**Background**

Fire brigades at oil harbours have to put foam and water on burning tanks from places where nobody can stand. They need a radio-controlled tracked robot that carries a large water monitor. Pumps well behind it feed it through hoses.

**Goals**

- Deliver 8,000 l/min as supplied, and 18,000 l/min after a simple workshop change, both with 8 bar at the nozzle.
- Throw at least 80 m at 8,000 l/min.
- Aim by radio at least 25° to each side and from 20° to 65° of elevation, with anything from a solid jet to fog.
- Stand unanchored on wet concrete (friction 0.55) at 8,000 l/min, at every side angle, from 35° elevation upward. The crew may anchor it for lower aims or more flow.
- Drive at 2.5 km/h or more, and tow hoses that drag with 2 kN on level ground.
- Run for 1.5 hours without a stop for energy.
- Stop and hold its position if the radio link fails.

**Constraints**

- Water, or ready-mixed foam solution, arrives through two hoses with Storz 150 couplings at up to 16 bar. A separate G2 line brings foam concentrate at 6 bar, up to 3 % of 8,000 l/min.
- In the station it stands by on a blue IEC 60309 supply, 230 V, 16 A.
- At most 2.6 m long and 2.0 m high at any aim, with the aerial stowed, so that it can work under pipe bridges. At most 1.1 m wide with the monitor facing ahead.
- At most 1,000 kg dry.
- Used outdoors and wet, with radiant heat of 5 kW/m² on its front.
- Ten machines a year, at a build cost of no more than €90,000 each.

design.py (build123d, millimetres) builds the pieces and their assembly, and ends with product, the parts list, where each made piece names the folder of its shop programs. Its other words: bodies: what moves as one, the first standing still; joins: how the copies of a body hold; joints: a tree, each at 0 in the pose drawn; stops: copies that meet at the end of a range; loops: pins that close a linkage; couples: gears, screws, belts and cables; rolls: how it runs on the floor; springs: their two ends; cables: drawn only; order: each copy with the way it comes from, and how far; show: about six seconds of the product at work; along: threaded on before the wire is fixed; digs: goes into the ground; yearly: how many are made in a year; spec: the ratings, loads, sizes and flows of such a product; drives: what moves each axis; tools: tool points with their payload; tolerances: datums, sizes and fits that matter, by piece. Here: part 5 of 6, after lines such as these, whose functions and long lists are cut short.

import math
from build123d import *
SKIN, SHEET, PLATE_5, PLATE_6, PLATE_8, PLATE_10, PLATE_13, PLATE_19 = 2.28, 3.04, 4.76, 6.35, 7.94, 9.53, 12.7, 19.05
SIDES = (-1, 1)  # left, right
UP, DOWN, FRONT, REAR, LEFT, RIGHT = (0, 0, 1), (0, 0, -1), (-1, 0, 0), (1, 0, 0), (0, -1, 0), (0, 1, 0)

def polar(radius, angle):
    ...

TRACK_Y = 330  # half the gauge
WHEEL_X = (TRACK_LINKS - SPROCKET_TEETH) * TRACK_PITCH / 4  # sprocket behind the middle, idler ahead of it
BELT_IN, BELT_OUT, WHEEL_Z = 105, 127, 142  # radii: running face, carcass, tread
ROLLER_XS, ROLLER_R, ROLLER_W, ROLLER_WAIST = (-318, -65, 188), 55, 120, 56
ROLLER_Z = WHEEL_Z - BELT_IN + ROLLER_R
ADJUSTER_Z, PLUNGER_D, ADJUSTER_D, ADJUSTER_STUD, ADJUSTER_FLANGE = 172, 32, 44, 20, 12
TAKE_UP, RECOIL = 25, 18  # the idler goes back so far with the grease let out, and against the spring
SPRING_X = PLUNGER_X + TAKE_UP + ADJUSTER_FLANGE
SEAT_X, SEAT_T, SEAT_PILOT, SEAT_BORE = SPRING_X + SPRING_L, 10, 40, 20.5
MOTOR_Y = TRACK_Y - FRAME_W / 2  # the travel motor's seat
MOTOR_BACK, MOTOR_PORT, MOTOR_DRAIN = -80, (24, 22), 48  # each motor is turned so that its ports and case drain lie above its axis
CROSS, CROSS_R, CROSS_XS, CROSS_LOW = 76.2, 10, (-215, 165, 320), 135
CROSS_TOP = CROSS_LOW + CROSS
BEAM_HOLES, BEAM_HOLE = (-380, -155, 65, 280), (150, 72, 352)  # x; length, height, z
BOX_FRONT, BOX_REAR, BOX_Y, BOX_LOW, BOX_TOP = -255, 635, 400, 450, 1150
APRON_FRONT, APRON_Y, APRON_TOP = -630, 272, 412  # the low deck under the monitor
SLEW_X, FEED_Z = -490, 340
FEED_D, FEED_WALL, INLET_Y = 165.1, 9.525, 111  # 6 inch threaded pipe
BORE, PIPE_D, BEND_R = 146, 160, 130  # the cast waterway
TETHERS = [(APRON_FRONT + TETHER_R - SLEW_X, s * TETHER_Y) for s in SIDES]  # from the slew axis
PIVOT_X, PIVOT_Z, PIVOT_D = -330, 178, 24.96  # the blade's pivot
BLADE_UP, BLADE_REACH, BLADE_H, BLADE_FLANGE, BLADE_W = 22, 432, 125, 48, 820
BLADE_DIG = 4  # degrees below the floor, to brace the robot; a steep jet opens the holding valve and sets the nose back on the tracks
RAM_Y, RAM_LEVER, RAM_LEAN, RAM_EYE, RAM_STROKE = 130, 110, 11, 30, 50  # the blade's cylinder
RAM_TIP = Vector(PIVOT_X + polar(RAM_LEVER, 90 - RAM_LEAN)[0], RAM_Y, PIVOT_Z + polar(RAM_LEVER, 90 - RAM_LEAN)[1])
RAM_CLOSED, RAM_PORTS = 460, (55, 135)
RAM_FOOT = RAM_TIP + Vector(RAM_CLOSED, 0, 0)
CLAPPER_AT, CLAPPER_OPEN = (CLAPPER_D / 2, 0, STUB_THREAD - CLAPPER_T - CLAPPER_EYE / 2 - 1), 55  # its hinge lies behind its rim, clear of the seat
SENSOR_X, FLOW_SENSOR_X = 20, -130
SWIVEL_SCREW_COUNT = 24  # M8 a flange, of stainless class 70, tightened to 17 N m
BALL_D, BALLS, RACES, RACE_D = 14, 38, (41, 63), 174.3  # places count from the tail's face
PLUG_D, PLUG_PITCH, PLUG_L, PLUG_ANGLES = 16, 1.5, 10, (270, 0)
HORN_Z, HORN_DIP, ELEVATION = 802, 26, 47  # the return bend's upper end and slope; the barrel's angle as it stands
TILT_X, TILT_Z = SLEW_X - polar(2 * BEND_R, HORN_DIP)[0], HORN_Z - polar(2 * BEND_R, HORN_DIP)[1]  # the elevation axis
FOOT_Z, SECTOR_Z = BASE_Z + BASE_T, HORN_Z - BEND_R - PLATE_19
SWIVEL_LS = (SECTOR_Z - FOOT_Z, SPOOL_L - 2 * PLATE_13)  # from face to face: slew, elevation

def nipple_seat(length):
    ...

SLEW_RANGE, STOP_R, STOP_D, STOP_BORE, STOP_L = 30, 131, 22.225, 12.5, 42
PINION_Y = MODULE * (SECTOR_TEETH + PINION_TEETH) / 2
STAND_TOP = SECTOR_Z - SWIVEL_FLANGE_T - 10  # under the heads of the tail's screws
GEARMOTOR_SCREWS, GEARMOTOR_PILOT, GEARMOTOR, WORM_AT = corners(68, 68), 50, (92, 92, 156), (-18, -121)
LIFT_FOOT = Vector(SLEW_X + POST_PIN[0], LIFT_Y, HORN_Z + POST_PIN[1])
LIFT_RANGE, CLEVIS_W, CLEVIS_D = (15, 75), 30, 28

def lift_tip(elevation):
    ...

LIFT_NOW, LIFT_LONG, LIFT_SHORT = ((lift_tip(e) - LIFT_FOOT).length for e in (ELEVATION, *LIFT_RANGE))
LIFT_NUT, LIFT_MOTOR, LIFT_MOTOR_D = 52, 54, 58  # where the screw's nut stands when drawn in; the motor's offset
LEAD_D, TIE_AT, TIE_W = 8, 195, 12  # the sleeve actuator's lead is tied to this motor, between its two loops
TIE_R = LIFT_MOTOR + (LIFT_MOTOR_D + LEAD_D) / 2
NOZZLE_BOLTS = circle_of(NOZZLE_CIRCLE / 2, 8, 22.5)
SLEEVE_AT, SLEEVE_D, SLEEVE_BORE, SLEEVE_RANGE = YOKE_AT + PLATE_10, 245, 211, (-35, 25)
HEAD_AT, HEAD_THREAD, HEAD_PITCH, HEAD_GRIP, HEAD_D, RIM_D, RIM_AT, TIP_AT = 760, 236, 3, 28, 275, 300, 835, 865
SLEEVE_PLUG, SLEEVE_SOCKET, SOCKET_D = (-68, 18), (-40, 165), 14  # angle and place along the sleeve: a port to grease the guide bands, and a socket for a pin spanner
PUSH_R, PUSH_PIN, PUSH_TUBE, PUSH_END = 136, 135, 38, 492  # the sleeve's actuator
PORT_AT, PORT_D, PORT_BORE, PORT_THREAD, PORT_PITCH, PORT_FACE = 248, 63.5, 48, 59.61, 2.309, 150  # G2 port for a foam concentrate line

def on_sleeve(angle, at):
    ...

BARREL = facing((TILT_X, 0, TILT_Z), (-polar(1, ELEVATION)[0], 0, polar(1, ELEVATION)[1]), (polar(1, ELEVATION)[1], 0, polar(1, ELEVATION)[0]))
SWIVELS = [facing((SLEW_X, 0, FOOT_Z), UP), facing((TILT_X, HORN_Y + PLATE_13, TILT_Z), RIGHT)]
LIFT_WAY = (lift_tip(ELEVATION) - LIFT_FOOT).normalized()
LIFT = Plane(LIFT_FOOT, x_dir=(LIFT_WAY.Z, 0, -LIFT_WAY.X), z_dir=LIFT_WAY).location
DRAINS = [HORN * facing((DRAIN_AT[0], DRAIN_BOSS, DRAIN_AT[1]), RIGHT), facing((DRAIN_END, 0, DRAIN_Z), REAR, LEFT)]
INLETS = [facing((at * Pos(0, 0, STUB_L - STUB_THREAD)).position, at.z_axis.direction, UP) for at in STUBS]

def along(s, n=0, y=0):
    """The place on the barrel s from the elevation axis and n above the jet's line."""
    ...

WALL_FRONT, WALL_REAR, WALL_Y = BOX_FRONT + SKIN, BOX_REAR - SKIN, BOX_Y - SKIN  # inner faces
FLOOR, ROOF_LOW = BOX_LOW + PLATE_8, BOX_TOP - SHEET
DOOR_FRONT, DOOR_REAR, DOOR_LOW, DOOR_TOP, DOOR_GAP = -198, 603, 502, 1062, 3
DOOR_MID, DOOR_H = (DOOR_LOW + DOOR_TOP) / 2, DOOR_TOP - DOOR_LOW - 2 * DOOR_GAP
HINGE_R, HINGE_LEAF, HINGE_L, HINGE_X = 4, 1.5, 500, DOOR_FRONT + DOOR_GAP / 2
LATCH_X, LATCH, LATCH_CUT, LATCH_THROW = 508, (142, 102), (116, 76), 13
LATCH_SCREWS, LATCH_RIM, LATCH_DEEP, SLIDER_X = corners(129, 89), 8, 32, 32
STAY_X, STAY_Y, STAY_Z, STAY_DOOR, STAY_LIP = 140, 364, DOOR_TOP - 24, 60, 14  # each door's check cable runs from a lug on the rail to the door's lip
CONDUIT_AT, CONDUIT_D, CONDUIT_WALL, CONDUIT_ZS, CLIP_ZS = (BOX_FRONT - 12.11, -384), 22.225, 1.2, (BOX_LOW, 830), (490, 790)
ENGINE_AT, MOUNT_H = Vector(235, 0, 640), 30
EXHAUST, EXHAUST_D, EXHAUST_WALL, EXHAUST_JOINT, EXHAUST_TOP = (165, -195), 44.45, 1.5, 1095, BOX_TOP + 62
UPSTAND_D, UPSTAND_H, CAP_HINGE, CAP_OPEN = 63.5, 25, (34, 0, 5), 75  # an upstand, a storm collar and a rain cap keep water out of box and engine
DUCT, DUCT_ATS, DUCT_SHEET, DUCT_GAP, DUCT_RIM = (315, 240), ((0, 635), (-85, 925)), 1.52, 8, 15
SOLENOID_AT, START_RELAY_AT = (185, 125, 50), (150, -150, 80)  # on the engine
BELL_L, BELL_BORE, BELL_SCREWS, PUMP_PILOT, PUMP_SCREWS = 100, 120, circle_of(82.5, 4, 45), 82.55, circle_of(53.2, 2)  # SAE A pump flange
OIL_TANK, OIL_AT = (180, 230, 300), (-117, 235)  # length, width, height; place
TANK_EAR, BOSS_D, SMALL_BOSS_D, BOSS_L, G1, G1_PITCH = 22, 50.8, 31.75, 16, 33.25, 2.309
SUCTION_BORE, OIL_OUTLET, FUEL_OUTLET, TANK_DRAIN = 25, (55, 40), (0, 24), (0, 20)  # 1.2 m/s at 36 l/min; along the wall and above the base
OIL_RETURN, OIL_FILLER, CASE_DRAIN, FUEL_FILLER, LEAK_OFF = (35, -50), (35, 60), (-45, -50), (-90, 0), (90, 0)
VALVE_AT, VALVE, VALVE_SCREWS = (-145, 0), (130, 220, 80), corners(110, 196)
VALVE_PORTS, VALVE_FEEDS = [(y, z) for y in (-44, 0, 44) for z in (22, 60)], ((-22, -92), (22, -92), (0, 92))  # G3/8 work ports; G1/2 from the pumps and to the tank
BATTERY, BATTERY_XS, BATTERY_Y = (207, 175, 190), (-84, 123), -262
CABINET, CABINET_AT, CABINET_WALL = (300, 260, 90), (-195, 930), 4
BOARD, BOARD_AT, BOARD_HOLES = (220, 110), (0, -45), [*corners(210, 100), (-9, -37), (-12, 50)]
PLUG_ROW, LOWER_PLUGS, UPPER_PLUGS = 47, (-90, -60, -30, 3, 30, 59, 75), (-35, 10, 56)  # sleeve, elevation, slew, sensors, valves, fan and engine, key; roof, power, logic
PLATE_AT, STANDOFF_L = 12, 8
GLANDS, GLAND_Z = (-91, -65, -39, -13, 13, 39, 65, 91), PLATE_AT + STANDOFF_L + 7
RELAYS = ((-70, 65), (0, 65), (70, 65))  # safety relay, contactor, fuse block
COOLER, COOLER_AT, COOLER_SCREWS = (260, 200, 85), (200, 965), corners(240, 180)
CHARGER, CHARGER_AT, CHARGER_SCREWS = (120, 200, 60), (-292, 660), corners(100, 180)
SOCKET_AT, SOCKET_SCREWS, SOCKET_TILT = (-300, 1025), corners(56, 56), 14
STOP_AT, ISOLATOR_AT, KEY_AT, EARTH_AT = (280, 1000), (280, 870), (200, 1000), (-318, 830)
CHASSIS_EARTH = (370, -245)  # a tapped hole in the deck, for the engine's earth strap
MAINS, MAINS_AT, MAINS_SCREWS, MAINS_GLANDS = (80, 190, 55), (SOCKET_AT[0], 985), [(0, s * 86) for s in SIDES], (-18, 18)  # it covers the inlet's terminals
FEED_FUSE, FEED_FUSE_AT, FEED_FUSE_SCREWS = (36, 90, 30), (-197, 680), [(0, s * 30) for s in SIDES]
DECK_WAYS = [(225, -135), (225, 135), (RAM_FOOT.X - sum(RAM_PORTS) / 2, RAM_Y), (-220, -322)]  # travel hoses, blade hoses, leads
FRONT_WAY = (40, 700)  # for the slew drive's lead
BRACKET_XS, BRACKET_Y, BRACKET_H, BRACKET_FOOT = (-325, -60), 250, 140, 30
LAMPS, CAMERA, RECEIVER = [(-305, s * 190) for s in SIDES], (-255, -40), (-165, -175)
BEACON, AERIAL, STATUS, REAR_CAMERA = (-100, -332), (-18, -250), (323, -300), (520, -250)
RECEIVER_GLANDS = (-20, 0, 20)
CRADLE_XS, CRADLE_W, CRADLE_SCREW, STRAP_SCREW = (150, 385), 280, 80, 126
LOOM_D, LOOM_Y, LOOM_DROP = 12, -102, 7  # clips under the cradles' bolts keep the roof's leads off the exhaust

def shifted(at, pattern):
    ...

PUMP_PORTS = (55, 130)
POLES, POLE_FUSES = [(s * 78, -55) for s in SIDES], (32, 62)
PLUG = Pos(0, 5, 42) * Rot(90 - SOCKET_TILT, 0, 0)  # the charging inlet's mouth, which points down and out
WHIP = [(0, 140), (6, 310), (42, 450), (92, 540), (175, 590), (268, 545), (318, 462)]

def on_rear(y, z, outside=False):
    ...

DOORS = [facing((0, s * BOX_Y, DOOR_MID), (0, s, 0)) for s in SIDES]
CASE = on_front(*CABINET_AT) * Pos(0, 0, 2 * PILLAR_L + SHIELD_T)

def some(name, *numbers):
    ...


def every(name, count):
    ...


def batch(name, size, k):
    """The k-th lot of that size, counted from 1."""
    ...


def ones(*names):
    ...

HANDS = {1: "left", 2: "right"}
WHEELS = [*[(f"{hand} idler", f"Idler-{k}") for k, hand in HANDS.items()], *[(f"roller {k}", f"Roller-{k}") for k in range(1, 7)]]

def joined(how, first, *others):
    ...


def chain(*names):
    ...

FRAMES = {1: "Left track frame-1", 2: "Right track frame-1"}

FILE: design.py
PANELS = {1: "Left panel-1", 2: "Right panel-1"}
# Steel is MAG welded, each track frame with its roller axles bolted in as spacers; the stainless waterway, the tanks and
# the aluminium branch pipe are TIG welded, the foam tube on a mandrel that centres it in the barrel, and each flange and swivel plate screwed to a thick dummy flange that keeps it flat
joins = [
    *[j for k, frame in FRAMES.items() for j in joined("weld", frame, f"Frame wall-{k}", f"Slide rail-{k}", *batch("Bulkhead", 2, k), *batch("Idler guide", 2, 3 * k - 2))],
    *[j for k in HANDS for j in joined("weld", f"Frame wall-{k}", f"Motor plate-{k}", *batch("Bulkhead", 2, k), *batch("Idler guide", 2, k + 1), *every("Cross member", 2))],
    *joined("weld", "Cross member-3", *every("Motor plate", 2), "Guard ledge-1"), *joined("weld", "Hose guard-1", *every("Guard nut", 2)),
    *[j for k in HANDS for j in joined("weld", f"Fork back-{k}", *batch("Fork leg", 2, k))],
    *[j for k in HANDS for j in joined("weld", f"Beam-{k}", *every("Cross member", 3), *ones("Rear plate", "Apron", "Deck"))],
    *[j for k in HANDS for j in joined("weld", f"Pipe saddle-{k}", f"Cross member-{k}", "Feed pipe-1")],
    *joined("weld", "Cross member-2", *every("Cylinder lug", 2)),
    *joined("weld", "Apron-1", "Pedestal-1", *every("Gusset", 2)),
    *joined("weld", "Manifold-1", *every("Manifold cap", 2), *every("Inlet neck", 2)), *[j for k in HANDS for j in chain(f"Inlet neck-{k}", f"Inlet stub-{k}")],
    *chain("Manifold-1", "Feed pipe-1", "Elbow-1", "Base flange-1", "Pedestal-1"), *chain("Manifold-1", "Drain elbow-1", "Drain pipe-1"),
    *joined("weld", "Blade tube-1", *every("Blade arm", 2), *every("Blade lever", 2)), *joined("weld", "Blade-1", "Cutting edge-1", *every("Blade arm", 2)),
    *joined("press", "Blade tube-1", *every("Blade bush", 2)),
    *[j for k, (_, wheel) in enumerate(WHEELS, 1) for j in joined("press", wheel, *batch("Bearing outer ring", 2, k))],
    *[j for k in HANDS for j in joined("weld", f"Stand leg-{k}", f"Stand foot-{k}", *ones("Stand top", "Stand web"))], *chain("Stand web-1", "Stand top-1", "Finger bar-1"),
    *chain("Slew sector-1", "Elbow-2", "Spool-1", "Return bend-1", "Swivel plate-1"), *chain("Spool-1", "Actuator post-1"),
    *chain("Elevation lever-1", "Elbow-3", "Barrel cone-1", "Barrel-1", "Barrel flange-1"), *chain("Barrel cone-1", "Sleeve lug-1"), *chain("Barrel-1", "Port boss-1", "Foam tube-1"),
    *joined("weld", "Deck-1", *every("Post", 4), "Battery tray-1"),
    *[j for k in range(1, 5) for j in joined("weld", f"Post-{k}", f"Post cap-{k}", f"Side rail-{2 - k % 2}", f"End rail-{(k + 1) // 2}")],
    *[j for k in HANDS for j in chain(f"Side rail-{k}", f"Stay lug-{k}")],
    *[j for k in HANDS for j in joined("weld", f"Post-{k + 2}", *batch("Crush sleeve", 2, k))],
    *[j for k, panel in PANELS.items() for j in joined("weld", panel, f"Post-{k}", f"Post-{k + 2}", f"Side rail-{k}", "Deck-1", f"Hinge fixed leaf-{k}")],
    *joined("weld", "Front panel-1", "Post-1", "Post-2", "End rail-1", "Deck-1", *every("Gusset", 2)), *joined("weld", "Rear panel-1", "Post-3", "Post-4", "End rail-2", "Deck-1"),
    *[j for k in HANDS for j in chain(f"Door-{k}", f"Hinge door leaf-{k}")],
    *[j for tank in ("Oil", "Fuel") for j in chain(*[f"{tank} tank {part}-1" for part in ("shell", "back", "base", "shell", "lid", "back")])],
    *joined("weld", "Oil tank shell-1", "Tank boss-1", "Oil tank weir-1"), *joined("weld", "Oil tank base-1", "Small boss-4", "Oil tank weir-1"), *joined("weld", "Oil tank lid-1", "Tank boss-2", "Small boss-1", "Filler-1"),
    *chain("Fuel tank shell-1", "Small boss-3"), *chain("Fuel tank base-1", "Small boss-5"), *joined("weld", "Fuel tank lid-1", "Small boss-2", "Filler-2"),
    *joined("weld", "Rear panel-1", "Earth stud-1", *every("Duct half", 4)), *[j for k in HANDS for j in chain(*batch("Duct half", 2, k))], *chain("Roof-1", "Upstand-1"),
    *[j for k in HANDS for j in (*joined("glue", f"Duct seal-{k}", *batch("Duct half", 2, k)), *joined("glue", PANELS[k], f"Door seal-{k}"))],
    *joined("clamp", "Tail pipe-1", *ones("Storm collar", "Rain cap")),
    *chain("Branch collar-1", "Branch pipe-1", "Branch collar-2"),
    *joined("press", "Mounting plate-1", *every("Standoff", 6), *every("Relay nut", 6)),
    *joined("clamp", "Exhaust clamp-1", "Engine-1", "Tail pipe-1"), *joined("clamp", "Conduit-1", *every("Conduit clip", 2)), *joined("clamp", "Lead clip-1", "Elevation actuator-1"), *joined("clamp", "Branch pipe-1", *every("Strap", 2)),
    *joined("press", "Roof-1", *every("Bracket nut", 4)), *joined("press", "Conduit-1", *every("Conduit bush", 2)),
    *joined("clamp", "Battery-2", "Battery fuses-1"), *joined("glue", "Mounting plate-1", "Thermal pad-1"),
    *joined("press", "Charging inlet-1", "Charging plug-1"),  # a plug that is held by its contacts and pulled out by hand
]


def joint(name, kind, on, moves, at, axis, **more):
    return {"name": name, "type": kind, "on": on, "moves": moves, "at": list(at), "axis": list(axis), **more}


JET = BARREL.z_axis.direction
SIDE = {1: LEFT, 2: RIGHT}
joints = [
    *[joint(f"{hand} track", "hinge", "frame", f"{hand} sprocket", (WHEEL_X, SIDES[k - 1] * TRACK_Y, WHEEL_Z), LEFT) for k, hand in HANDS.items()],
    *[joint(f"{hand} recoil", "slide", "frame", f"{hand} adjuster", (SEAT_X, SIDES[k - 1] * TRACK_Y, ADJUSTER_Z), REAR, range=[0, RECOIL]) for k, hand in HANDS.items()],
    *[joint(f"{hand} take-up", "slide", f"{hand} adjuster", f"{hand} fork", (SPRING_X, SIDES[k - 1] * TRACK_Y, ADJUSTER_Z), REAR, range=[0, TAKE_UP],
            holds_by=[f"Adjuster barrel-{k}", f"Adjuster plunger-{k}"]) for k, hand in HANDS.items()],
    *[joint(f"{hand} idler", "hinge", f"{hand} fork", f"{hand} idler", (-WHEEL_X, SIDES[k - 1] * TRACK_Y, WHEEL_Z), LEFT) for k, hand in HANDS.items()],
    *[joint(f"roller {k + 1}", "hinge", "frame", f"roller {k + 1}", (ROLLER_XS[k % 3], SIDES[k // 3] * TRACK_Y, ROLLER_Z), LEFT) for k in range(6)],
    joint("blade", "hinge", "frame", "blade", (PIVOT_X, 0, PIVOT_Z), LEFT, range=[0, BLADE_UP + BLADE_DIG]),
    joint("blade cylinder", "hinge", "frame", "blade cylinder", RAM_FOOT, LEFT, range=[-3, 3]),
    joint("blade stroke", "slide", "blade cylinder", "blade rod", RAM_TIP, FRONT, range=[0, RAM_STROKE]),
    *[joint(f"{hand} shackle", "hinge", "frame", f"{hand} shackle", (SLEW_X + x, y, APRON_TOP - PLATE_10 / 2), UP, slack=True) for hand, (x, y) in zip(HANDS.values(), TETHERS)],
    joint("engine", "hinge", "frame", "engine shaft", ENGINE_AT, FRONT),
    joint("rain flap", "hinge", "frame", "rain flap", Vector(*EXHAUST, EXHAUST_TOP) + Vector(CAP_HINGE), RIGHT, range=[0, CAP_OPEN], holds_by="load"),
    *[joint(f"{hand} clapper", "hinge", "frame", f"{hand} clapper", (INLETS[k - 1] * Pos(CLAPPER_AT)).position, -INLETS[k - 1].y_axis.direction,
            range=[0, CLAPPER_OPEN], holds_by="load") for k, hand in HANDS.items()],
    joint("slew", "hinge", "frame", "slewing pipe", (SLEW_X, 0, SECTOR_Z - sum(RACES) / 2), UP, range=[-SLEW_RANGE, SLEW_RANGE]),
    joint("pinion", "hinge", "frame", "pinion", (SLEW_X, PINION_Y, SECTOR_Z), UP),
    *[joint(name, "hinge", body, name, (at * Pos(0, -22, 22)).position, at.y_axis.direction, range=[0, 90], holds_by=[f"Drain valve-{k}", f"Drain lever-{k}"])
      for k, name, body, at in zip((1, 2), ("monitor drain", "manifold drain"), ("slewing pipe", "frame"), DRAINS)],
    joint("elevation", "hinge", "slewing pipe", "barrel", (TILT_X, -BEND_R - PLATE_13 - sum(RACES) / 2, TILT_Z), RIGHT, range=[e - ELEVATION for e in LIFT_RANGE]),
    joint("elevation actuator", "hinge", "slewing pipe", "elevation actuator", LIFT_FOOT, RIGHT, range=[-6, 6]),
    joint("elevation stroke", "slide", "elevation actuator", "elevation rod", lift_tip(ELEVATION), LIFT_WAY, range=[LIFT_SHORT - LIFT_NOW, LIFT_LONG - LIFT_NOW]),
    joint("pattern", "slide", "barrel", "sleeve", along(HEAD_AT).position, JET, range=list(SLEEVE_RANGE)),
    *[joint(f"{hand} door", "hinge", "frame", f"{hand} door", (HINGE_X, SIDES[k - 1] * (BOX_Y + HINGE_R), DOOR_MID), (0, 0, SIDES[k - 1]), range=[0, 90], after={f"{hand} latch": LATCH_THROW}) for k, hand in HANDS.items()],
    *[joint(f"{hand} latch", "slide", f"{hand} door", f"{hand} latch", (DOORS[k - 1] * Pos(LATCH_X + SLIDER_X, 0, 7 - LATCH_DEEP)).position, FRONT, range=[0, LATCH_THROW],
            holds_by=[f"Paddle latch-{k}", f"Latch slider-{k}"]) for k, hand in HANDS.items()],
]


def put(names, way=None, travel=0, **more):
    return {"put": [names] if isinstance(names, str) else list(names), **({"from": list(way), "travel": travel} if way else {}), **more}


def moved(names, *path):
    return put(names, path=[list(move) for move in path])


def built(name, way, travel, *steps):
    """A group that is built aside and then put in."""
    return [{"group": name, "steps": list(steps)}, put("@" + name, way, travel)]


def back(way):
    return -Vector(way)


def bearing(k):
    return [f"Bearing inner ring-{k}", f"Bearing outer ring-{k}"]


def track_frame_steps(k):
    return built(f"track frame {k}", SIDE[k], 60, put(FRAMES[k]), put(f"Slide rail-{k}", UP, 20), put(batch("Idler guide", 2, 3 * k - 2), back(SIDE[k]), 140), put(batch("Bulkhead", 2, k), DOWN, 160),
                 *built(f"frame wall {k}", back(SIDE[k]), 30, put(f"Frame wall-{k}"), put(batch("Idler guide", 2, k + 1), SIDE[k], 20), put(f"Motor plate-{k}", back(SIDE[k]), 20)))


def idler_steps(k):
    """The spring is caged on the cylinder in a press."""
    spacers, legs = batch("Idler spacer", 2, k), batch("Fork leg", 2, k)
    wheel = built(f"idler {k}", FRONT, 140, put(f"Idler-{k}"), put(f"Bore circlip-{2 * k - 1}", LEFT, 20), put(bearing(2 * k - 1), RIGHT, 90), put(f"Idler sleeve-{k}", RIGHT, 70),
                  put(bearing(2 * k), RIGHT, 30), put(f"Bore circlip-{2 * k}", RIGHT, 20), put(spacers[0], LEFT, 20), put(spacers[1], RIGHT, 20))
    pack = built(f"spring pack {k}", REAR, 30, put([f"Adjuster barrel-{k}", f"Adjuster plunger-{k}"]), put(f"Recoil spring-{k}", REAR, 370), put(f"Spring seat-{k}", REAR, 100),
                 *[put(nut, REAR, 70) for nut in batch("Spring nut", 2, k)])
    return [{"group": f"tensioner {k}", "steps": [put(f"Fork back-{k}"), put(legs[0], LEFT, 20), put(legs[1], RIGHT, 20), *pack, *wheel, put(f"Idler axle-{k}", LEFT, 130)]},
            moved(f"@tensioner {k}", (-172, 0, 0), (0, 0, -260)), put(f"Adjuster nipple-{k}", SIDE[k], 80)]


def roller_steps(k):
    left, right = 2 * k + 3, 2 * k + 4
    return [*built(f"roller {k}", DOWN, 100, put(f"Roller-{k}"), put(f"Bore circlip-{left}", LEFT, 20), put(bearing(left), RIGHT, 130), put(f"Roller axle-{k}", RIGHT, 130),
                   put(bearing(right), RIGHT, 30), put(f"Bore circlip-{right}", RIGHT, 20)),
            put(f"Axle bolt, thread lock-{2 * k - 1}", LEFT, 22), put(f"Axle bolt, thread lock-{2 * k}", RIGHT, 22)]


def drive_steps(k):
    return [put([f"Travel motor-{k}", f"Travel motor hub-{k}"], SIDE[k], 120), moved(batch("Motor screw", 6, k), back(SIDE[k]) * 110, (0, 0, -260)), put(f"Sprocket-{k}", SIDE[k], 110),
            put(batch("Sprocket screw", 10, k), SIDE[k], 40), put(f"Rubber track-{k}", in_place="wound")]  # an endless belt, levered on with the grease let out


def ball_steps(k):
    """Each ball goes in at the plug's hole and is pushed round the race."""
    steps, swivel, travel = [], SWIVELS[k - 1], (70, 25)[k - 1]
    for row, angle in enumerate(PLUG_ANGLES, 2 * k - 1):
        out = (swivel * Rot(0, 0, angle)).x_axis.direction
        for n, ball in reversed(list(enumerate(batch("Swivel ball", BALLS, row)))):
            turn = {"turn": {"at": list(swivel.position), "axis": list(swivel.z_axis.direction), "angle": -360 * n / BALLS}} if n else {}
            steps.append(put(ball, out, travel, **turn))
        steps.append(put(f"Ball plug-{row}", out, travel - 13))
    return [*steps, put(f"Swivel nipple-{k}", (swivel * nipple_seat(SWIVEL_LS[k - 1])).z_axis.direction, 10)]


def flange_steps(name, k, way, *path):
    """A swivel's body or tail, with the k-th face seal in its groove, is screwed to its plate. The screws come straight, or by that path where the sector stands in line with them."""
    screws = batch("Swivel screw, thread lock", SWIVEL_SCREW_COUNT, k - 1)
    return [*built(f"swivel face {k}", way, 10, put(name), put(f"Flange seal-{k}", back(way), 10)), moved(screws, *path) if path else put(screws, way, 30)]


def tank_steps(tank, k, outlet, inside, *bosses):
    """Bosses are given with the way that each faces, and what is screwed into it."""
    name, ports = f"{tank} tank", [*bosses, (f"Small boss-{k}", UP, f"Hose fitting-{k}"), (f"Small boss-{k + 3}", DOWN, f"Drain plug-{k}")]
    steps = [put(f"{name} base-1"), put(f"{name} shell-1", UP, 20), *inside, put(f"{name} back-1", back(outlet), 20), put(f"{name} lid-1", UP, 20), put(f"Filler-{k}", UP, 210),
             *[put(boss, way, 20) for boss, way, _ in ports], *[put(fitting, way, 250) for _, way, fitting in ports]]
    return [{"group": name, "steps": steps}, lowered("@" + name, (0, 0, 20), (40 if k == 1 else 0, -20, 0)), lowered(batch("Tank screw, thread lock", 4, k), (0, 0, 430), (-40 * SIDES[k - 1], 0, 0))]


def lowered(names, *aside):
    """Comes down through the open top, and then moves to its place."""
    return moved(names, *aside, (0, 0, 720))


ABOVE, DRAIN_WAY = BARREL.x_axis.direction, DRAINS[0].z_axis.direction
BOLT_WAYS = [along(0, *p).position - BARREL.position for p in NOZZLE_BOLTS]
order = [
    # chassis and feed pipe
    put(every("Cross member", 3)), put("Guard ledge-1", REAR, 20), *track_frame_steps(1), *track_frame_steps(2), put(every("Beam", 2), UP, 100), put([*every("Pipe saddle", 2), *every("Cylinder lug", 2)], UP, 70),
    *built("feed pipe", UP, 240, put("Manifold-1"), put(every("Inlet neck", 2), REAR, 70), put(every("Inlet stub", 2), REAR, 20), put("Feed pipe-1", FRONT, 70), put("Manifold cap-1", LEFT, 20),
           put("Manifold cap-2", RIGHT, 20), put("Elbow-1", FRONT, 20), put("Base flange-1", UP, 20), put("Drain elbow-1", DOWN, 20), put("Drain pipe-1", REAR, 20)),
    put("Rear plate-1", UP, 140), put("Apron-1", FRONT, 400), put("Pedestal-1", FRONT, 240),
    *[step for k in HANDS for step in (put(f"Fixing bolt, thread lock-{3 * k - 2}", SIDE[k], 35), moved(f"Fixing nut-{2 * k - 1}", back(SIDE[k]) * 23, (0, 0, 120)))],
    # the box's frame and walls
    put("Deck-1", UP, 20), put([*every("Post", 4), "Battery tray-1"], UP, 20), put(every("Post cap", 4), UP, 20), put(every("Side rail", 2), UP, 70), put(every("End rail", 2), UP, 70),
    *[lowered(f"Stay lug-{k}", (0, 0, -5), back(SIDE[k]) * 60) for k in HANDS],
    *[put(batch("Crush sleeve", 2, k), SIDE[k], 45) for k in HANDS], put("Left panel-1", LEFT, 40), put("Right panel-1", RIGHT, 40), put("Front panel-1", UP, 710), put("Rear panel-1", UP, 710), put(every("Gusset", 2), FRONT, 220),
    *[step for k in HANDS for step in ({"group": f"duct {k}", "steps": [put(f"Duct half-{2 * k - 1}"), put(f"Duct half-{2 * k}", UP, 20)]}, lowered(f"@duct {k}", (-70, 0, 0)))], lowered("Earth stud-1", (-45, 0, 0)),
    *[step for k in HANDS for step in (put(f"Door-{k}", SIDE[k], 40), put([f"Hinge fixed leaf-{k}", f"Hinge door leaf-{k}"], SIDE[k], 20))],
    # blade
    *built("blade", FRONT, 800, put("Blade tube-1"), *[put(lever, RIGHT, 140) for lever in every("Blade lever", 2)], put("Blade arm-1", LEFT, 60), put("Blade arm-2", RIGHT, 60),
           *[put(name, (-polar(1, BLADE_UP)[0], 0, polar(1, BLADE_UP)[1]), 60) for name in ones("Blade", "Cutting edge")], put("Blade bush-1", LEFT, 30), put("Blade bush-2", RIGHT, 30), put(ones("Blade cylinder", "Blade cylinder rod"), REAR, 70),
           put("Cylinder pin-1", RIGHT, 60), put("Shaft circlip-1", LEFT, 8)),
    put("Pivot shaft-1", RIGHT, 660), put("Shaft circlip-3", LEFT, 8), put("Shaft circlip-4", RIGHT, 8), moved("Cylinder pin-2", (0, 58, 0), (90, 0, 0), (0, 0, -300)), put("Shaft circlip-2", LEFT, 8),
    put(every("Shackle", 2), FRONT, 45), put(every("Shackle pin", 2), UP, 50),
    *[step for k in HANDS for step in (put(f"Fixing bolt, thread lock-{3 * k}", SIDE[k], 35), put(f"Fixing nut-{2 * k}", back(SIDE[k]), 30))],
    # running gear
    *idler_steps(1), *idler_steps(2), *[step for k in range(1, 7) for step in roller_steps(k)], *drive_steps(1), *drive_steps(2),
    *built("hose guard", DOWN, 280, put("Hose guard-1"), *[put(f"Guard nut-{k}", back(SIDE[k]), 20) for k in HANDS]),
    put(every("Ledge screw, thread lock", 3), DOWN, 20), *[put(f"Fixing bolt, thread lock-{3 * k - 1}", SIDE[k], 35) for k in HANDS],
    put("Pressure sensor-1", LEFT, 15), put("Flow sensor-1", LEFT, 200), put(["Drain valve-2", "Drain lever-2"], REAR, 15), *[put([f"Inlet coupling-{k}", f"Inlet clapper-{k}"], INLETS[k - 1].z_axis.direction, 30) for k in HANDS],
    # what hangs on the walls
    put(every("Grommet", 4), UP, 20), put("Wall grommet-1", REAR, 20), put(every("Duct seal", 2), FRONT, 20), *[put(f"Door seal-{k}", back(SIDE[k]), 20) for k in HANDS],
    *[step for k in HANDS for step in (put([f"Paddle latch-{k}", f"Latch slider-{k}"], SIDE[k], 50), lowered(batch("Latch screw, thread lock", 4, k), back(SIDE[k]) * 60),
                                       lowered(batch("Rail screw", 2, k), back(SIDE[k]) * 95), put(batch("Rail spacer", 2, k), SIDE[k], 45),
                                       put(f"Hand rail-{k}", SIDE[k], 25), put(f"Lifting plate-{k}", SIDE[k], 20), put(batch("Lifting bolt", 2, k), SIDE[k], 70), lowered(batch("Lifting nut", 2, k), back(SIDE[k]) * 30, (-50, 0, 0)))],
    *built("conduit", FRONT, 20, put("Conduit-1"), put("Conduit clip-1", DOWN, 60), put("Conduit clip-2", UP, 60), put("Conduit bush-1", DOWN, 12), put("Conduit bush-2", UP, 12)), put(every("Clip screw", 2), FRONT, 15), lowered(every("Clip nut", 2), (45, 0, 0)),
    *tank_steps("Oil", 1, REAR, [put("Oil tank weir-1", FRONT, 20)], ("Tank boss-1", REAR, "Suction fitting-1"), ("Tank boss-2", UP, "Oil filter-1")),
    *tank_steps("Fuel", 2, LEFT, [], ("Small boss-3", LEFT, "Hose fitting-3")), put("Valve block-1", UP, 720), put(every("Valve screw", 4), UP, 720),
    put("Battery-1", UP, 720), put("Battery-2", UP, 720), put(every("Battery rod", 2), UP, 720), put(some("Battery nut", 1, 2), DOWN, 15), put("Battery clamp-1", UP, 540), put(some("Battery nut", 3, 4), UP, 540), put("Battery fuses-1", UP, 540),
    {"group": "cabinet", "steps": [put("Cabinet-1"), *built("mounting plate", REAR, 100, put("Mounting plate-1"), put([*every("Standoff", 6), *every("Relay nut", 6)], FRONT, 12), put("Thermal pad-1", REAR, 10), put("Controller board-1", REAR, 10), put(every("Board screw", 6), REAR, 10),
                                                            put(ones("Safety relay", "Contactor", "Fuse block"), REAR, 10), put(every("Relay screw", 6), REAR, 10)),
                                   put(every("Plate screw", 4), REAR, 10), put("Cabinet lid-1", REAR, 10), put(every("Lid screw", 4), REAR, 15),
                                   put(batch("Cabinet pillar", 4, 1), FRONT, 15), put("Heat shield-1", FRONT, 10), put(batch("Cabinet pillar", 4, 2), FRONT, 15)]},
    lowered("@cabinet", (45, 0, 0)), lowered("Oil cooler-1", (45, 0, 0)), put(every("Wall screw, thread lock", 8), FRONT, 15),
    lowered("Charger-1", (-80, 0, 0)), put(batch("Wall screw, thread lock", 4, 3), REAR, 15), put("Charging inlet-1", REAR, 20), lowered(batch("Wall screw, thread lock", 4, 4), (-60, 0, 0)),
    lowered("Feed fuse-1", (-80, 0, 0)), lowered("Mains box-1", (-45, 0, 0)), put(batch("Wall screw, thread lock", 4, 5), REAR, 15),
    *[lowered(f"Earth {name}-{k}", (-80, 0, 0)) for k in (1, 2) for name in ("washer", "nut")], lowered("Chassis washer-1"), lowered("Chassis bolt-1"),
    *[step for k in HANDS for step in (lowered(f"Latch tongue-{k}", back(SIDE[k]) * 3, (-40, 0, 0)), put(batch("Tongue screw", 2, k), back(SIDE[k]), 22))],
    put("Charging plug-1", (on_rear(*SOCKET_AT, True) * PLUG).z_axis.direction, 35),
    put(ones("Emergency stop button", "Battery isolator", "Anchor key switch"), REAR, 20), lowered(ones("Stop contacts", "Isolator contacts", "Key contacts"), (-50, 0, 0)),
    # power unit
    *[put([*batch("Mount plate", 2, k), f"Mount rubber-{k}"], UP, 35) for k in range(1, 5)],
    {"group": "power unit", "steps": [put(ones("Engine", "Crankshaft")), put("Pump coupling-1", FRONT, 50), put("Bell housing-1", FRONT, 100), put(every("Bell screw", 4), FRONT, 30),
                                      put(ones("Pump", "Pump shaft"), FRONT, 50), put(every("Pump screw", 2), FRONT, 35), put("Exhaust clamp-1", UP, 40), put("Tail pipe-1", UP, 40)]},
    lowered("@power unit", (0, 0, 30), (-10, 0, 0)), lowered("Mount nut-1", (0, 0, 18), (-220, 10, 0)), lowered("Mount nut-2", (0, 0, 18), (-80, 0, 0)), lowered("Mount nut-3", (0, 0, 18), (0, -140, 0)), lowered("Mount nut-4"),
    # monitor
    *built("foot", UP, 20, put("Slew body-1"), put("Flange seal-1", DOWN, 20)), put(every("Flange screw", 8), UP, 50),
    *built("slew drive", UP, 60, put("Stand top-1"), put(every("Stand leg", 2), DOWN, 20), put("Stand web-1", LEFT, 20), put("Finger bar-1", UP, 20), put(every("Stand foot", 2), DOWN, 20),
           put(ones("Slew gearmotor", "Slew gearmotor shaft"), DOWN, 240), put(every("Gearmotor screw", 4), UP, 30), put("Stop sleeve-1", UP, 10), put("Stop screw-1", UP, 75), put("Stop nut-1", DOWN, 25)),
    *[moved(batch("Stand washer", 2, k), (0, 0, 10), (50 * SIDES[k - 1], 0, 0)) for k in (1, 2)], put(every("Stand bolt, thread lock", 4), UP, 35),
    *built("slewing pipe", UP, 90, put("Slew sector-1"), put("Elbow-2", UP, 20), put("Spool-1", LEFT, 20), put("Actuator post-1", LEFT, 130), put("Return bend-1", LEFT, 20), put("Swivel plate-1", RIGHT, 20),
           put(ones("Drain valve", "Drain lever"), DRAIN_WAY, 15), *flange_steps("Swivel body-1", 3, RIGHT, (0, 100, 0), (-250, 0, 0)), *flange_steps("Swivel tail-1", 2, DOWN), put("Dust seal-1", DOWN, 80), put("Swivel seal-1", DOWN, 25)),
    *ball_steps(1), put("Slew pinion-1", UP, 40), put("Pinion washer-1", UP, 10), put("Pinion bolt-1", UP, 25),
    put("Gear guard-1", UP, 70), put(every("Guard screw, thread lock", 4), UP, 15),
    *built("barrel", RIGHT, 80, put("Elevation lever-1"), put("Elbow-3", RIGHT, 20), put("Barrel cone-1", JET, 20), put("Sleeve lug-1", ABOVE, 30), put("Barrel-1", JET, 20),
           put("Barrel flange-1", JET, 20), {"group": "foam pipe", "steps": [put("Port boss-1"), put("Foam tube-1", ABOVE, 40)]}, moved("@foam pipe", ABOVE * 62, JET * 200),
           *flange_steps("Swivel tail-2", 4, LEFT), put("Dust seal-2", LEFT, 80), put("Swivel seal-2", LEFT, 25)),
    *ball_steps(2), put(ones("Elevation actuator", "Elevation actuator rod"), LIFT.x_axis.direction, 60), put(some("Actuator pin", 1, 2), LEFT, 40), put(some("Pin circlip", 1, 2), RIGHT, 8), put("Lead clip-1", LIFT_WAY, 30),
    # nozzle
    *built("vanes", JET, 30, put("Vane plate-1"), put("Barrel seal-1", back(JET), 20), put("Vane seal-1", JET, 20), put("Stem-1", JET, 45), put("Foam seal-1", back(JET), 20)),
    put("Nozzle body-1", JET, 420), put(ones("Sleeve actuator", "Sleeve actuator rod"), ABOVE, 60), put("Actuator pin-3", LEFT, 40), put("Pin circlip-3", RIGHT, 8), put("Nozzle flange-1", JET, 400),
    *[step for k, out in enumerate(BOLT_WAYS, 1) for step in (moved(f"Flange spacer-{k}", out), moved(f"Nozzle bolt-{k}", back(JET) * 115, out))], put(every("Nozzle nut", 8), JET, 20),
    put("Port gasket-1", back(ABOVE), 10), put("Port cap-1", back(ABOVE), 30),
    put("Guide band-1", JET, 240), put("Sleeve seal-1", JET, 130), put("Guide band-2", JET, 110), put("Baffle-1", JET, 80), put("Flow ring-1", JET, 40), put("Baffle nut-1", JET, 30),
    put("Foam deflector-1", JET, 30), put(every("Deflector screw, thread lock", 4), JET, 30),
    *built("sleeve", JET, 310, put("Pattern sleeve-1"), put("Sleeve yoke-1", back(JET), 10), put(every("Yoke screw", 6), back(JET), 25)),
    put("Rod screw-1", JET, 30), put("Guide rod-1", JET, 100), put("Nozzle head-1", JET, 90), put("Head screw-1", RIGHT, 25), put("Sleeve plug, thread lock-1", (BARREL * on_sleeve(*SLEEVE_PLUG)).z_axis.direction, 20),
    # roof
    *built("roof", UP, 100, put("Roof-1"), put("Upstand-1", UP, 10), put(every("Bracket nut", 4), DOWN, 10), put("Radio receiver-1", UP, 10), put(every("Receiver screw", 2), DOWN, 15),
           put(ones("Beacon", "Aerial", "Status lamp", "Rear camera"), UP, 25), put(every("Fitting nut", 4), DOWN, 22),
           put(every("Cradle", 2), UP, 10), put(every("Loom clip", 2), DOWN, 10), put(every("Cradle bolt, thread lock", 4), DOWN, 25),
           *built("branch pipe", UP, 80, put("Branch pipe-1"), put("Branch collar-1", FRONT, 20), put("Branch collar-2", REAR, 20), put("Bumper ring-1", FRONT, 60)),
           put(every("Strap", 2), UP, 150), put(every("Strap screw", 4), UP, 25)),
    put(every("Roof screw, thread lock", 14), UP, 15), put([*every("Lifting eye", 2), *every("Roof bolt, thread lock", 2)], UP, 30), put("Storm collar-1", UP, 55), put(ones("Rain cap", "Rain flap"), UP, 20),
    *built("lamps", UP, 110, put("Lamp bracket-1"), put([*every("Work lamp", 2), "Front camera-1"], UP, 25), put(some("Fitting nut", 5, 6, 7), DOWN, 22)), put(every("Bracket screw", 4), UP, 15),
]


def lead(d, *points, finish="black rubber"):
    """A cable through points: a plain point lies on the frame, a pair names its body first."""
    stops = [p if isinstance(p, tuple) and isinstance(p[0], str) else ("frame", p) for p in points]
    return {"d": d, "finish": finish, "through": [[body, [round(v, 1) for v in (p.position if isinstance(p, Location) else p)]] for body, p in stops]}


def on(body, *points):
    return [(body, p) for p in points]


def in_case(u, v, w):
    return CASE * Pos(u, v, w)


def board_plug(u, side):
    """From a plug at the board's lower (-1) or upper edge outward."""
    return [in_case(u, BOARD_AT[1] + side * v, PLATE_AT + STANDOFF_L + w) for v, w in ((PLUG_ROW, 1.6), (PLUG_ROW + 9, 20))]


def from_gland(k, *inside, aside=0):
    """From the points in the cabinet, or else its plug on the board, down through gland k."""
    u = GLANDS[k] + aside
    return [*(inside or board_plug(LOWER_PLUGS[k] + aside, -1)), *[in_case(u, -CABINET[1] / 2 + v, GLAND_Z) for v in (6, -4, -24)]]


def through_deck(k, dx=0, dy=0):
    return [(DECK_WAYS[k][0] + dx, DECK_WAYS[k][1] + dy, z) for z in (FLOOR + 12, BOX_LOW - 10)]


def up_the_conduit(k):
    """From gland k under the deck and up the conduit."""
    aside = 4.2 * SIDES[k]
    x, y = CONDUIT_AT[0] + aside, CONDUIT_AT[1]
    return [*from_gland(k), (-224, -300 + aside, 620), *through_deck(3, -aside - 4, -aside - 4), (-240, -350, 398 + aside), *[(x, y, z) for z in (CONDUIT_ZS[0] - 14, CONDUIT_ZS[0] + 10, 640, CONDUIT_ZS[1] - 10, CONDUIT_ZS[1] + 30)]]


def over_the_slew_axis(k):
    """The two leads lie one over the other."""
    dx, dz = 10 * k, -10 * k
    return [(-276 + dx, -378, 985), (-291 + dx, -330, 1066 + dz), (-346 + dx, -200, 1086 + dz), (-422 + dx, -50, 1090 + dz), (-480, 10, 1082 + dz), *on("slewing pipe", (-532 + dx, -15, 1068 + dz), (-562 + dx, -80, 1054 + dz))]


def work_port(k):
    x, (y, z) = VALVE_AT[0] + VALVE[0] / 2 + 8, VALVE_PORTS[k]
    return [(x, y, FLOOR + z), (x + 25, y, FLOOR + z)]


def over_the_cross_member(side, y):
    return [(248, side * (y + 22), 243), (CROSS_XS[2] - 30, side * (y + 6), CROSS_TOP + 11), (CROSS_XS[2] + 36, side * y, CROSS_TOP + 10)]


def travel_hose(k, side, port):
    aside = 8 * SIDES[port]
    y, over, end = side * 135 + aside, 84 + side * aside, side * (MOTOR_Y + MOTOR_BACK - 10)
    x, z = WHEEL_X - side * SIDES[port] * MOTOR_PORT[0], WHEEL_Z + MOTOR_PORT[1]
    return lead(15, *work_port(k), (60, side * 75 + aside, FLOOR + VALVE_PORTS[k][1] + 10), (170, y - side * 8, 520), *through_deck((side + 1) // 2, -4, aside), (222, y, 290), *over_the_cross_member(side, over),
                ((x + 348) / 2, side * (over - 4), z + 36), (x - 16, side * (over + 12), z + 10), (x, end - side * 22, z), (x, end, z))


def case_drain(side):
    """The left motor's line joins the right one's in a tee."""
    z, end = WHEEL_Z + MOTOR_DRAIN, side * (MOTOR_Y + MOTOR_BACK - 10)
    start = [(WHEEL_X, end, z), (WHEEL_X, end - side * 16, z), (WHEEL_X - 24, side * 122, z + 10), (400, side * 112, CROSS_TOP + 2), *over_the_cross_member(side, 108)[::-1], (234, side * 135, 290), *through_deck((side + 1) // 2, 11)[::-1], (222, side * 138, 492)]
    tee, (u, v) = (175, 165, 560), shifted(OIL_AT, [CASE_DRAIN])[0]
    if side < 0:
        return lead(8, *start, (205, -90, 492), (205, 90, 492), tee)
    return lead(8, *start, tee, (90, 190, 740), (-40, 238, 825), (u + 25, v + 35, 850), (u, v, 822), (u, v, TANK_TOP + BOSS_L + 12))


def blade_hose(k, port):
    aside = -7.5 * SIDES[port]
    x = RAM_FOOT.X - RAM_PORTS[port]
    return lead(13, *work_port(k), (5 + aside, 40 + aside, 552 + aside), (40 + aside, 108, 545 + aside), *through_deck(2, aside), *on("blade cylinder", (x, RAM_Y, RAM_FOOT.Z + 65), (x, RAM_Y, RAM_FOOT.Z + 41)))


def pump_hose(k):
    x, (u, y) = ENGINE_AT.X - BELL_L - PUMP_PORTS[1 - k], VALVE_FEEDS[1 - k]
    top = FLOOR + VALVE[2] + 8
    return lead(15, (x, -60, ENGINE_AT.Z), (x, -85, ENGINE_AT.Z), (x - 55, -135, 665 + 25 * k), (VALVE_AT[0] + u + 25, y - 25, 665 + 25 * k), (VALVE_AT[0] + u, y, top + 50), (VALVE_AT[0] + u, y, top))

def pole(battery, side, up=0):
    return BATTERY_XS[battery] + POLES[side][0], BATTERY_Y + POLES[side][1], FLOOR + SHEET + BATTERY[2] + 16 + up


def under_roof(at, k):
    """From the receiver's underside to a fitting's hollow stud, through the clips on its way."""
    x, y = RECEIVER[0] + 6 * k - 4, RECEIVER[1] - 10
    clips = [(clip + dx, LOOM_Y + 2.7 * SIDES[k % 2], ROOF_LOW - LOOM_DROP) for clip in CRADLE_XS if clip < at[0] for dx in (-25, 0, 25)]
    way = [(x + 30, y + 10 * k, BOX_TOP - 50), (20, LOOM_Y + 8 * k - 30, BOX_TOP - 30), *clips, (at[0] - 50, -160, BOX_TOP - 30)] if clips else [(x + 30, y - 10, BOX_TOP - 55), ((x + at[0]) / 2 + 15, (y + at[1]) / 2, BOX_TOP - 62)]
    return lead(5, (x, y, BOX_TOP), (x, y, BOX_TOP - 22), *way, (at[0] - 10, at[1] + 25, BOX_TOP - 58), (*at, BOX_TOP - 36), (*at, BOX_TOP - 22))


def to_receiver(u):
    """Through the cabinet's upper gland."""
    return [*[in_case(u, CABINET[1] / 2 + v, 60) for v in (-6, 20)], *[(RECEIVER[0] - 12, RECEIVER[1] + 4 + u, z) for z in (BOX_TOP - 20, BOX_TOP)]]


def check_cable(k):
    """Wire rope, crimped through the lug and the door's lip; it comes taut as the door reaches 90 degrees."""
    y, door = SIDES[k - 1] * STAY_Y, (STAY_DOOR, SIDES[k - 1] * (BOX_Y - STAY_LIP), DOOR_TOP - DOOR_GAP - SKIN)
    loop = [(STAY_X, y, STAY_Z - 11), (STAY_X - 4, y, STAY_Z - 130), ((STAY_X + STAY_DOOR) / 2, y, STAY_Z - 195), (STAY_DOOR + 4, y, STAY_Z - 130), door]
    return lead(3, *loop[:2], *on(f"{HANDS[k]} door", *loop[2:]), finish="stainless steel")


def under_bracket(at, k):
    x, y, z = RECEIVER[0] - 57, RECEIVER[1] + RECEIVER_GLANDS[k], BOX_TOP + 60
    return lead(6, (x, y, z), (x - 10, y, z), (at[0] + 14, at[1] - 0.2 * (at[1] - y), z + 6), (*at, BOX_TOP + BRACKET_H - 44), (*at, BOX_TOP + BRACKET_H - 22))


def relay_side(k, u, side, w=30):
    return in_case(RELAYS[k][0] + u, RELAYS[k][1] + 30 * side, PLATE_AT + SKIN + w)


def feed(side):
    """Plus (-1) or minus from the fuse block out of the cabinet."""
    u = GLANDS[7] + 3.1 * side
    return from_gland(7, relay_side(2, 18 + 4 * side, -1, 24), in_case(u, 5, 62), in_case(u, -65, 58), aside=3.1 * side)


def to_the_rear(aside):
    """From under the cabinet, and along the right side's top rail."""
    return [(-168, -108, 752 - aside), (-115 - aside, -20, 790), (-110 - aside, 15, 1000), (-130 - aside, 160, 1100), (-100 - aside, 325 + aside, 1122),
            *[(x, STAY_Y - 12 + aside, 1128) for x in (-20, STAY_X, 420)], (510, 330 + 4 * aside, 1085)]


def between_ducts(x):
    z = (DUCT_ATS[0][1] + DUCT_ATS[1][1]) / 2
    return [(x - 14, -212, z - 4), *[(x, y, z) for y in (-160, 0, 160)], (x - 8, 205, z + 8)]


def pole_fuse(k, dx=0, up=0):
    return pole(1, 1)[0] + POLE_FUSES[k] + dx, pole(1, 1)[1], pole(1, 1, 16 + up)[2]


TANK_TOP, MAINS_LOW, MAINS_X = FLOOR + SHEET + OIL_TANK[2], MAINS_AT[1] - MAINS[1] / 2 - 14, WALL_REAR - 25
RED_WIRE, EARTH_WIRE, SWITCH_X = "red plastic", "#8fc020 plastic", WALL_REAR - 45
START_RELAY, SOLENOID = ENGINE_AT + Vector(START_RELAY_AT), ENGINE_AT + Vector(SOLENOID_AT)
STARTER, EARTH = ENGINE_AT + Vector(225, -150, 80), ENGINE_AT + Vector(0, -105, 45)
SHORE = on_rear(*SOCKET_AT, True) * PLUG
SLEW_MOTOR = (SLEW_X + WORM_AT[0] + 34, PINION_Y + 155, STAND_TOP - PLATE_10 + WORM_AT[1])
# 24 V, 50 Ah: two batteries in series, charged by the alternator (20 A) or from 230 V through the inlet and the charger (8 A).
#   Plus runs from a 200 A fuse on the pole through the isolator to the starter's stud (25 mm2). Minus goes to the engine block, and a strap of 25 mm2 from there
#   to a bolt on an unpainted spot of the deck, so that a short to the box blows that fuse. From the starter a 60 A fuse and 10 mm2 feed the fuse block. The charger has a 15 A fuse on the pole.
#   The 230 V passes a residual-current breaker. The inlet's earth goes to a stud of its own, welded to the rear wall and masked from the paint.
# 24 V logic, fuse 7.5 A: controller board (its own 5 V and 12 V converters), safety relay, receiver, cameras, lamps and beacon.
#   Resettable fuses on the board feed the flow sensor (24 V, pulse input) and the pressure sensor, encoder and potentiometers (5 V). The anchor key has an input;
#   a sensor on the board warns the operator at 50 C in the cabinet.
# 24 V power, 28 A at most, fuse 40 A, through the contactor; on the board each branch has a blade fuse of its own:
#   slew gearmotor 9 A (fuse 15 A) with encoder, elevation actuator 8 A (15 A) and sleeve actuator 4 A (7.5 A) with potentiometers, each on an H-bridge
#   whose gate drivers keep a dead time, and each with one lead of 2 cores + 3 signal cores;
#   valve coils of 1 A each, in one lead: four for the tracks (5 A), two for the blade (3 A); cooler fan 2.5 A (5 A); start relay 0.2 A and fuel solenoid 1 A (3 A).
# The stop button, the isolator's auxiliary contact and the receiver's stop output open the safety relay, which drops the contactor: the fuel solenoid,
#   which must be fed for the engine to run, shuts it down, the valves centre, the spring brakes in the travel motors close, and the worm and screws hold the monitor.
cables = [
    # the monitor's leads swing in over the slew axis, and the nozzle's makes a second loop, sideways, for the elevation
    lead(LEAD_D, *up_the_conduit(0), *over_the_slew_axis(0), *on("elevation actuator", LIFT * Pos(TIE_R + 22, 20, 130), *[LIFT * Pos(TIE_R, 0, TIE_AT + z) for z in (-TIE_W, TIE_W)], (-660, -185, 985), (-652, -290, 1003), (-660, -365, 1028), (-695, -335, 1048)),
         *on("barrel", (-771, -110, 1054), along(PUSH_PIN + 172, PUSH_R + 34, -56), along(PUSH_PIN + 165, PUSH_R, -24))),
    lead(LEAD_D, *up_the_conduit(1), *over_the_slew_axis(1), *on("elevation actuator", LIFT * Pos(TIE_R + 26, 24, 105), LIFT * Pos(TIE_R + 16, 16, 140), LIFT * Pos(LIFT_MOTOR + LIFT_MOTOR_D / 2 - 3, 13, 160))),
    lead(9, *from_gland(2), (-176, -205, 722), (-160, -60, 700), (-195, 30, FRONT_WAY[1]), (BOX_FRONT + 14, *FRONT_WAY), (BOX_FRONT - 10, *FRONT_WAY), (-292, 95, 700), (-305, 290, 695), (-385, SLEW_MOTOR[1], 565), (SLEW_MOTOR[0] + 25, *SLEW_MOTOR[1:]), SLEW_MOTOR),
    # sensors, valves, fan, engine, stop button, key
    lead(5, *from_gland(3, aside=3), (-208, -235, 690), (-215, -275, 600), *through_deck(3, 8, 8), (-190, -290, 375), (-155, -250, BEAM_HOLE[2]), (-145, -205, BEAM_HOLE[2]), (-30, -185, FEED_Z), (SENSOR_X, -155, FEED_Z), (SENSOR_X, -FEED_D / 2 - 45, FEED_Z)),
    lead(5, *from_gland(3, aside=-3), (-212, -246, 690), (-211, -290, 600), *through_deck(3, 10, -6), (-192, -305, 365), (-152, -258, FEED_Z), (FLOW_SENSOR_X, -200, FEED_Z), (FLOW_SENSOR_X, -FEED_D / 2 - 66, FEED_Z)),
    lead(10, *from_gland(4), (-200, -155, 712), (-195, -60, 650), (-190, -44, FLOOR + VALVE[2] + 47)),
    lead(6, *from_gland(5, aside=-3.1), (-196, -135, 745), (-195, -40, 770), (-190, 60, 820), (-195, 85, 845), (-195, 85, COOLER_AT[1] - COOLER[1] / 2)),
    lead(6, *from_gland(5, aside=3.1), (-155, -150, 744), (0, -150, 768), (150, -150, 768), (300, -150, 765), START_RELAY + Vector(-35, 0, 14), START_RELAY + Vector(-15, 0, 12)),
    lead(5, START_RELAY + Vector(-15, 8, 12), (335, -128, 758), (235, -95, 768), (225, 60, 768), (300, 135, 762), (395, 160, 740), SOLENOID + Vector(0, 35, 32), SOLENOID + Vector(0, 35, 17)),
    lead(6, *from_gland(6, relay_side(0, 0, -1, 50), in_case(-60, 10, 66), in_case(GLANDS[6] - 10, -75, 58), aside=-3.1), *to_the_rear(0), (SWITCH_X - 40, STOP_AT[0], STOP_AT[1] + 8), (SWITCH_X, *STOP_AT)),
    lead(5, *from_gland(6, aside=3.1), *to_the_rear(-8), (SWITCH_X - 45, KEY_AT[0] + 10, KEY_AT[1] + 8), (SWITCH_X, *KEY_AT)),
    lead(5, (SWITCH_X + 20, STOP_AT[0], STOP_AT[1] - 22), (SWITCH_X + 12, STOP_AT[0] + 6, 935), (SWITCH_X + 20, ISOLATOR_AT[0], ISOLATOR_AT[1] + 22)),
    # supply
    lead(6, *feed(-1), (-155, -118, 730), (0, -138, 752), (200, -172, 762), (420, -205, 752), (560, FEED_FUSE_AT[0] - 4, 715), (WALL_REAR - FEED_FUSE[2], FEED_FUSE_AT[0], FEED_FUSE_AT[1] + 25), finish=RED_WIRE),
    lead(6, *feed(1), (-150, -104, 728), (0, -118, 735), (EARTH.X - 45, EARTH.Y, EARTH.Z + 18), EARTH + Vector(0, 0, 14)),
    lead(6, STARTER + Vector(35, -20, -40), STARTER + Vector(60, -36, -48), (570, FEED_FUSE_AT[0], 658), (WALL_REAR - FEED_FUSE[2], FEED_FUSE_AT[0], FEED_FUSE_AT[1] - 25), finish=RED_WIRE),
    lead(11, pole(0, 1), pole(0, 1, 22), (sum(BATTERY_XS) / 2, BATTERY_Y + POLES[0][1] + 25, pole(0, 1, 62)[2]), pole(1, 0, 22), pole(1, 0)),
    lead(11, pole_fuse(0), pole_fuse(0, 2, 25), (300, -312, 750), (500, -250, 768), *between_ducts(612), (560, 245, 830), (SWITCH_X - 30, ISOLATOR_AT[0] - 4, ISOLATOR_AT[1] - 12), (SWITCH_X, ISOLATOR_AT[0], ISOLATOR_AT[1] - 10), finish=RED_WIRE),
    lead(11, (SWITCH_X, ISOLATOR_AT[0], ISOLATOR_AT[1] + 10), (SWITCH_X - 40, ISOLATOR_AT[0] - 6, ISOLATOR_AT[1] + 10), (535, 232, 830), *between_ducts(592)[::-1], (510, -205, 772), STARTER + Vector(8, -8, 35), STARTER, finish=RED_WIRE),
    lead(11, pole(0, 0), pole(0, 0, 22), (-115, -285, 728), (80, -190, 715), (EARTH.X - 45, EARTH.Y - 6, EARTH.Z), EARTH),
    lead(9, (MAINS_X, MAINS_AT[0] + MAINS_GLANDS[1], MAINS_LOW), (MAINS_X, MAINS_AT[0] + MAINS_GLANDS[1], CHARGER_AT[1] + CHARGER[1] / 2)),
    lead(5, (602, -320, CHARGER_AT[1] - CHARGER[1] / 2), (598, -320, 532), (540, -322, 535), (350, -322, 680), pole_fuse(1, 22, 22), pole_fuse(1), finish=RED_WIRE),
    lead(5, (602, -260, CHARGER_AT[1] - CHARGER[1] / 2), (598, -260, 532), (540, -230, 540), (440, -170, 590), (430, -125, 590)),
    lead(3.5, (MAINS_X, MAINS_AT[0] + MAINS_GLANDS[0], MAINS_LOW), (MAINS_X + 4, MAINS_AT[0] + MAINS_GLANDS[0], 856), (WALL_REAR - 5, EARTH_AT[0], EARTH_AT[1] + 5), finish=EARTH_WIRE),
    lead(11, *[(CHASSIS_EARTH[0], y, 560) for y in (-125, -150)], (CHASSIS_EARTH[0], CHASSIS_EARTH[1] + 28, 535), (CHASSIS_EARTH[0], CHASSIS_EARTH[1] + 3, FLOOR + 34), (*CHASSIS_EARTH, FLOOR + 6)),  # earth strap
    # in the cabinet
    lead(3, relay_side(2, 0, 1, 20), in_case(56, 117, 34), in_case(-10, 118, 34), in_case(-66, 117, 34), relay_side(0, -10, 1, 20), finish=RED_WIRE),
    lead(4, relay_side(2, -18, 1), in_case(45, 116, 50), in_case(20, 116, 52), relay_side(1, 12, 1, 40), finish=RED_WIRE),
    lead(4, relay_side(1, 10, -1, 40), *board_plug(UPPER_PLUGS[1] - 2.5, 1)[::-1], finish=RED_WIRE),
    lead(4, relay_side(2, -18, -1, 24), *board_plug(UPPER_PLUGS[2], 1)[::-1], finish=RED_WIRE),
    lead(4, relay_side(2, -26, -1, 24), in_case(32, 22, 42), *board_plug(UPPER_PLUGS[1] + 2.5, 1)[::-1]),
    lead(4, relay_side(0, 10, 1, 40), in_case(-50, 114, 52), in_case(-24, 114, 52), relay_side(1, -12, 1, 40)),
    # roof
    lead(8.5, *board_plug(UPPER_PLUGS[0], 1), in_case(-35, 70, 78), in_case(-8, 102, 76), *to_receiver(2)),
    lead(3.5, relay_side(0, 0, 1, 58), in_case(-62, 110, 72), in_case(-22, 112, 66), *to_receiver(-4.4)),  # the receiver's stop output
    *[under_roof(at, k) for k, at in enumerate((BEACON, AERIAL, STATUS, REAR_CAMERA))],
    *[under_bracket(at, k) for k, at in enumerate((LAMPS[0], CAMERA, LAMPS[1]))],
    lead(3, (AERIAL[0] + WHIP[-1][0], AERIAL[1], BOX_TOP + WHIP[-1][1] - 2), (AERIAL[0] + WHIP[-1][0] + 4, AERIAL[1], BOX_TOP)),  # ties the whip down for transport
    check_cable(1), check_cable(2),
    lead(4, *on("barrel", *[along(s, n) for s, n in ((PORT_AT - 44, -PORT_FACE - 14), (176, -184), (142, -184), (134, -146), (150, -104), (BEND_R + 30, -89))]), finish="stainless steel"),
    lead(9, SHORE * Pos(0, 0, 165), SHORE * Pos(0, 0, 200), (716, -318, 546), (742, -330, 200), (768, -360, 45), (800, -460, 4.5), (826, -580, 4.5)),
    # oil and fuel hoses
    lead(36, *[(OIL_AT[0] + x, OIL_AT[1] + OIL_OUTLET[0], FLOOR + SHEET + OIL_OUTLET[1]) for x in (118, 150)], (95, 270, 530), (100, 200, 605), (82, 125, ENGINE_AT.Z), (80, 60, ENGINE_AT.Z)),
    pump_hose(0), pump_hose(1), travel_hose(0, -1, 0), travel_hose(1, -1, 1), blade_hose(2, 0), blade_hose(3, 1), travel_hose(4, 1, 0), travel_hose(5, 1, 1), case_drain(-1), case_drain(1),
    lead(18, *[(VALVE_AT[0], VALVE_FEEDS[2][1], z) for z in (FLOOR + VALVE[2] + 8, 640)], (-180, 96, 760), (-215, 115, 830), (-215, 115, COOLER_AT[1] - COOLER[1] / 2)),
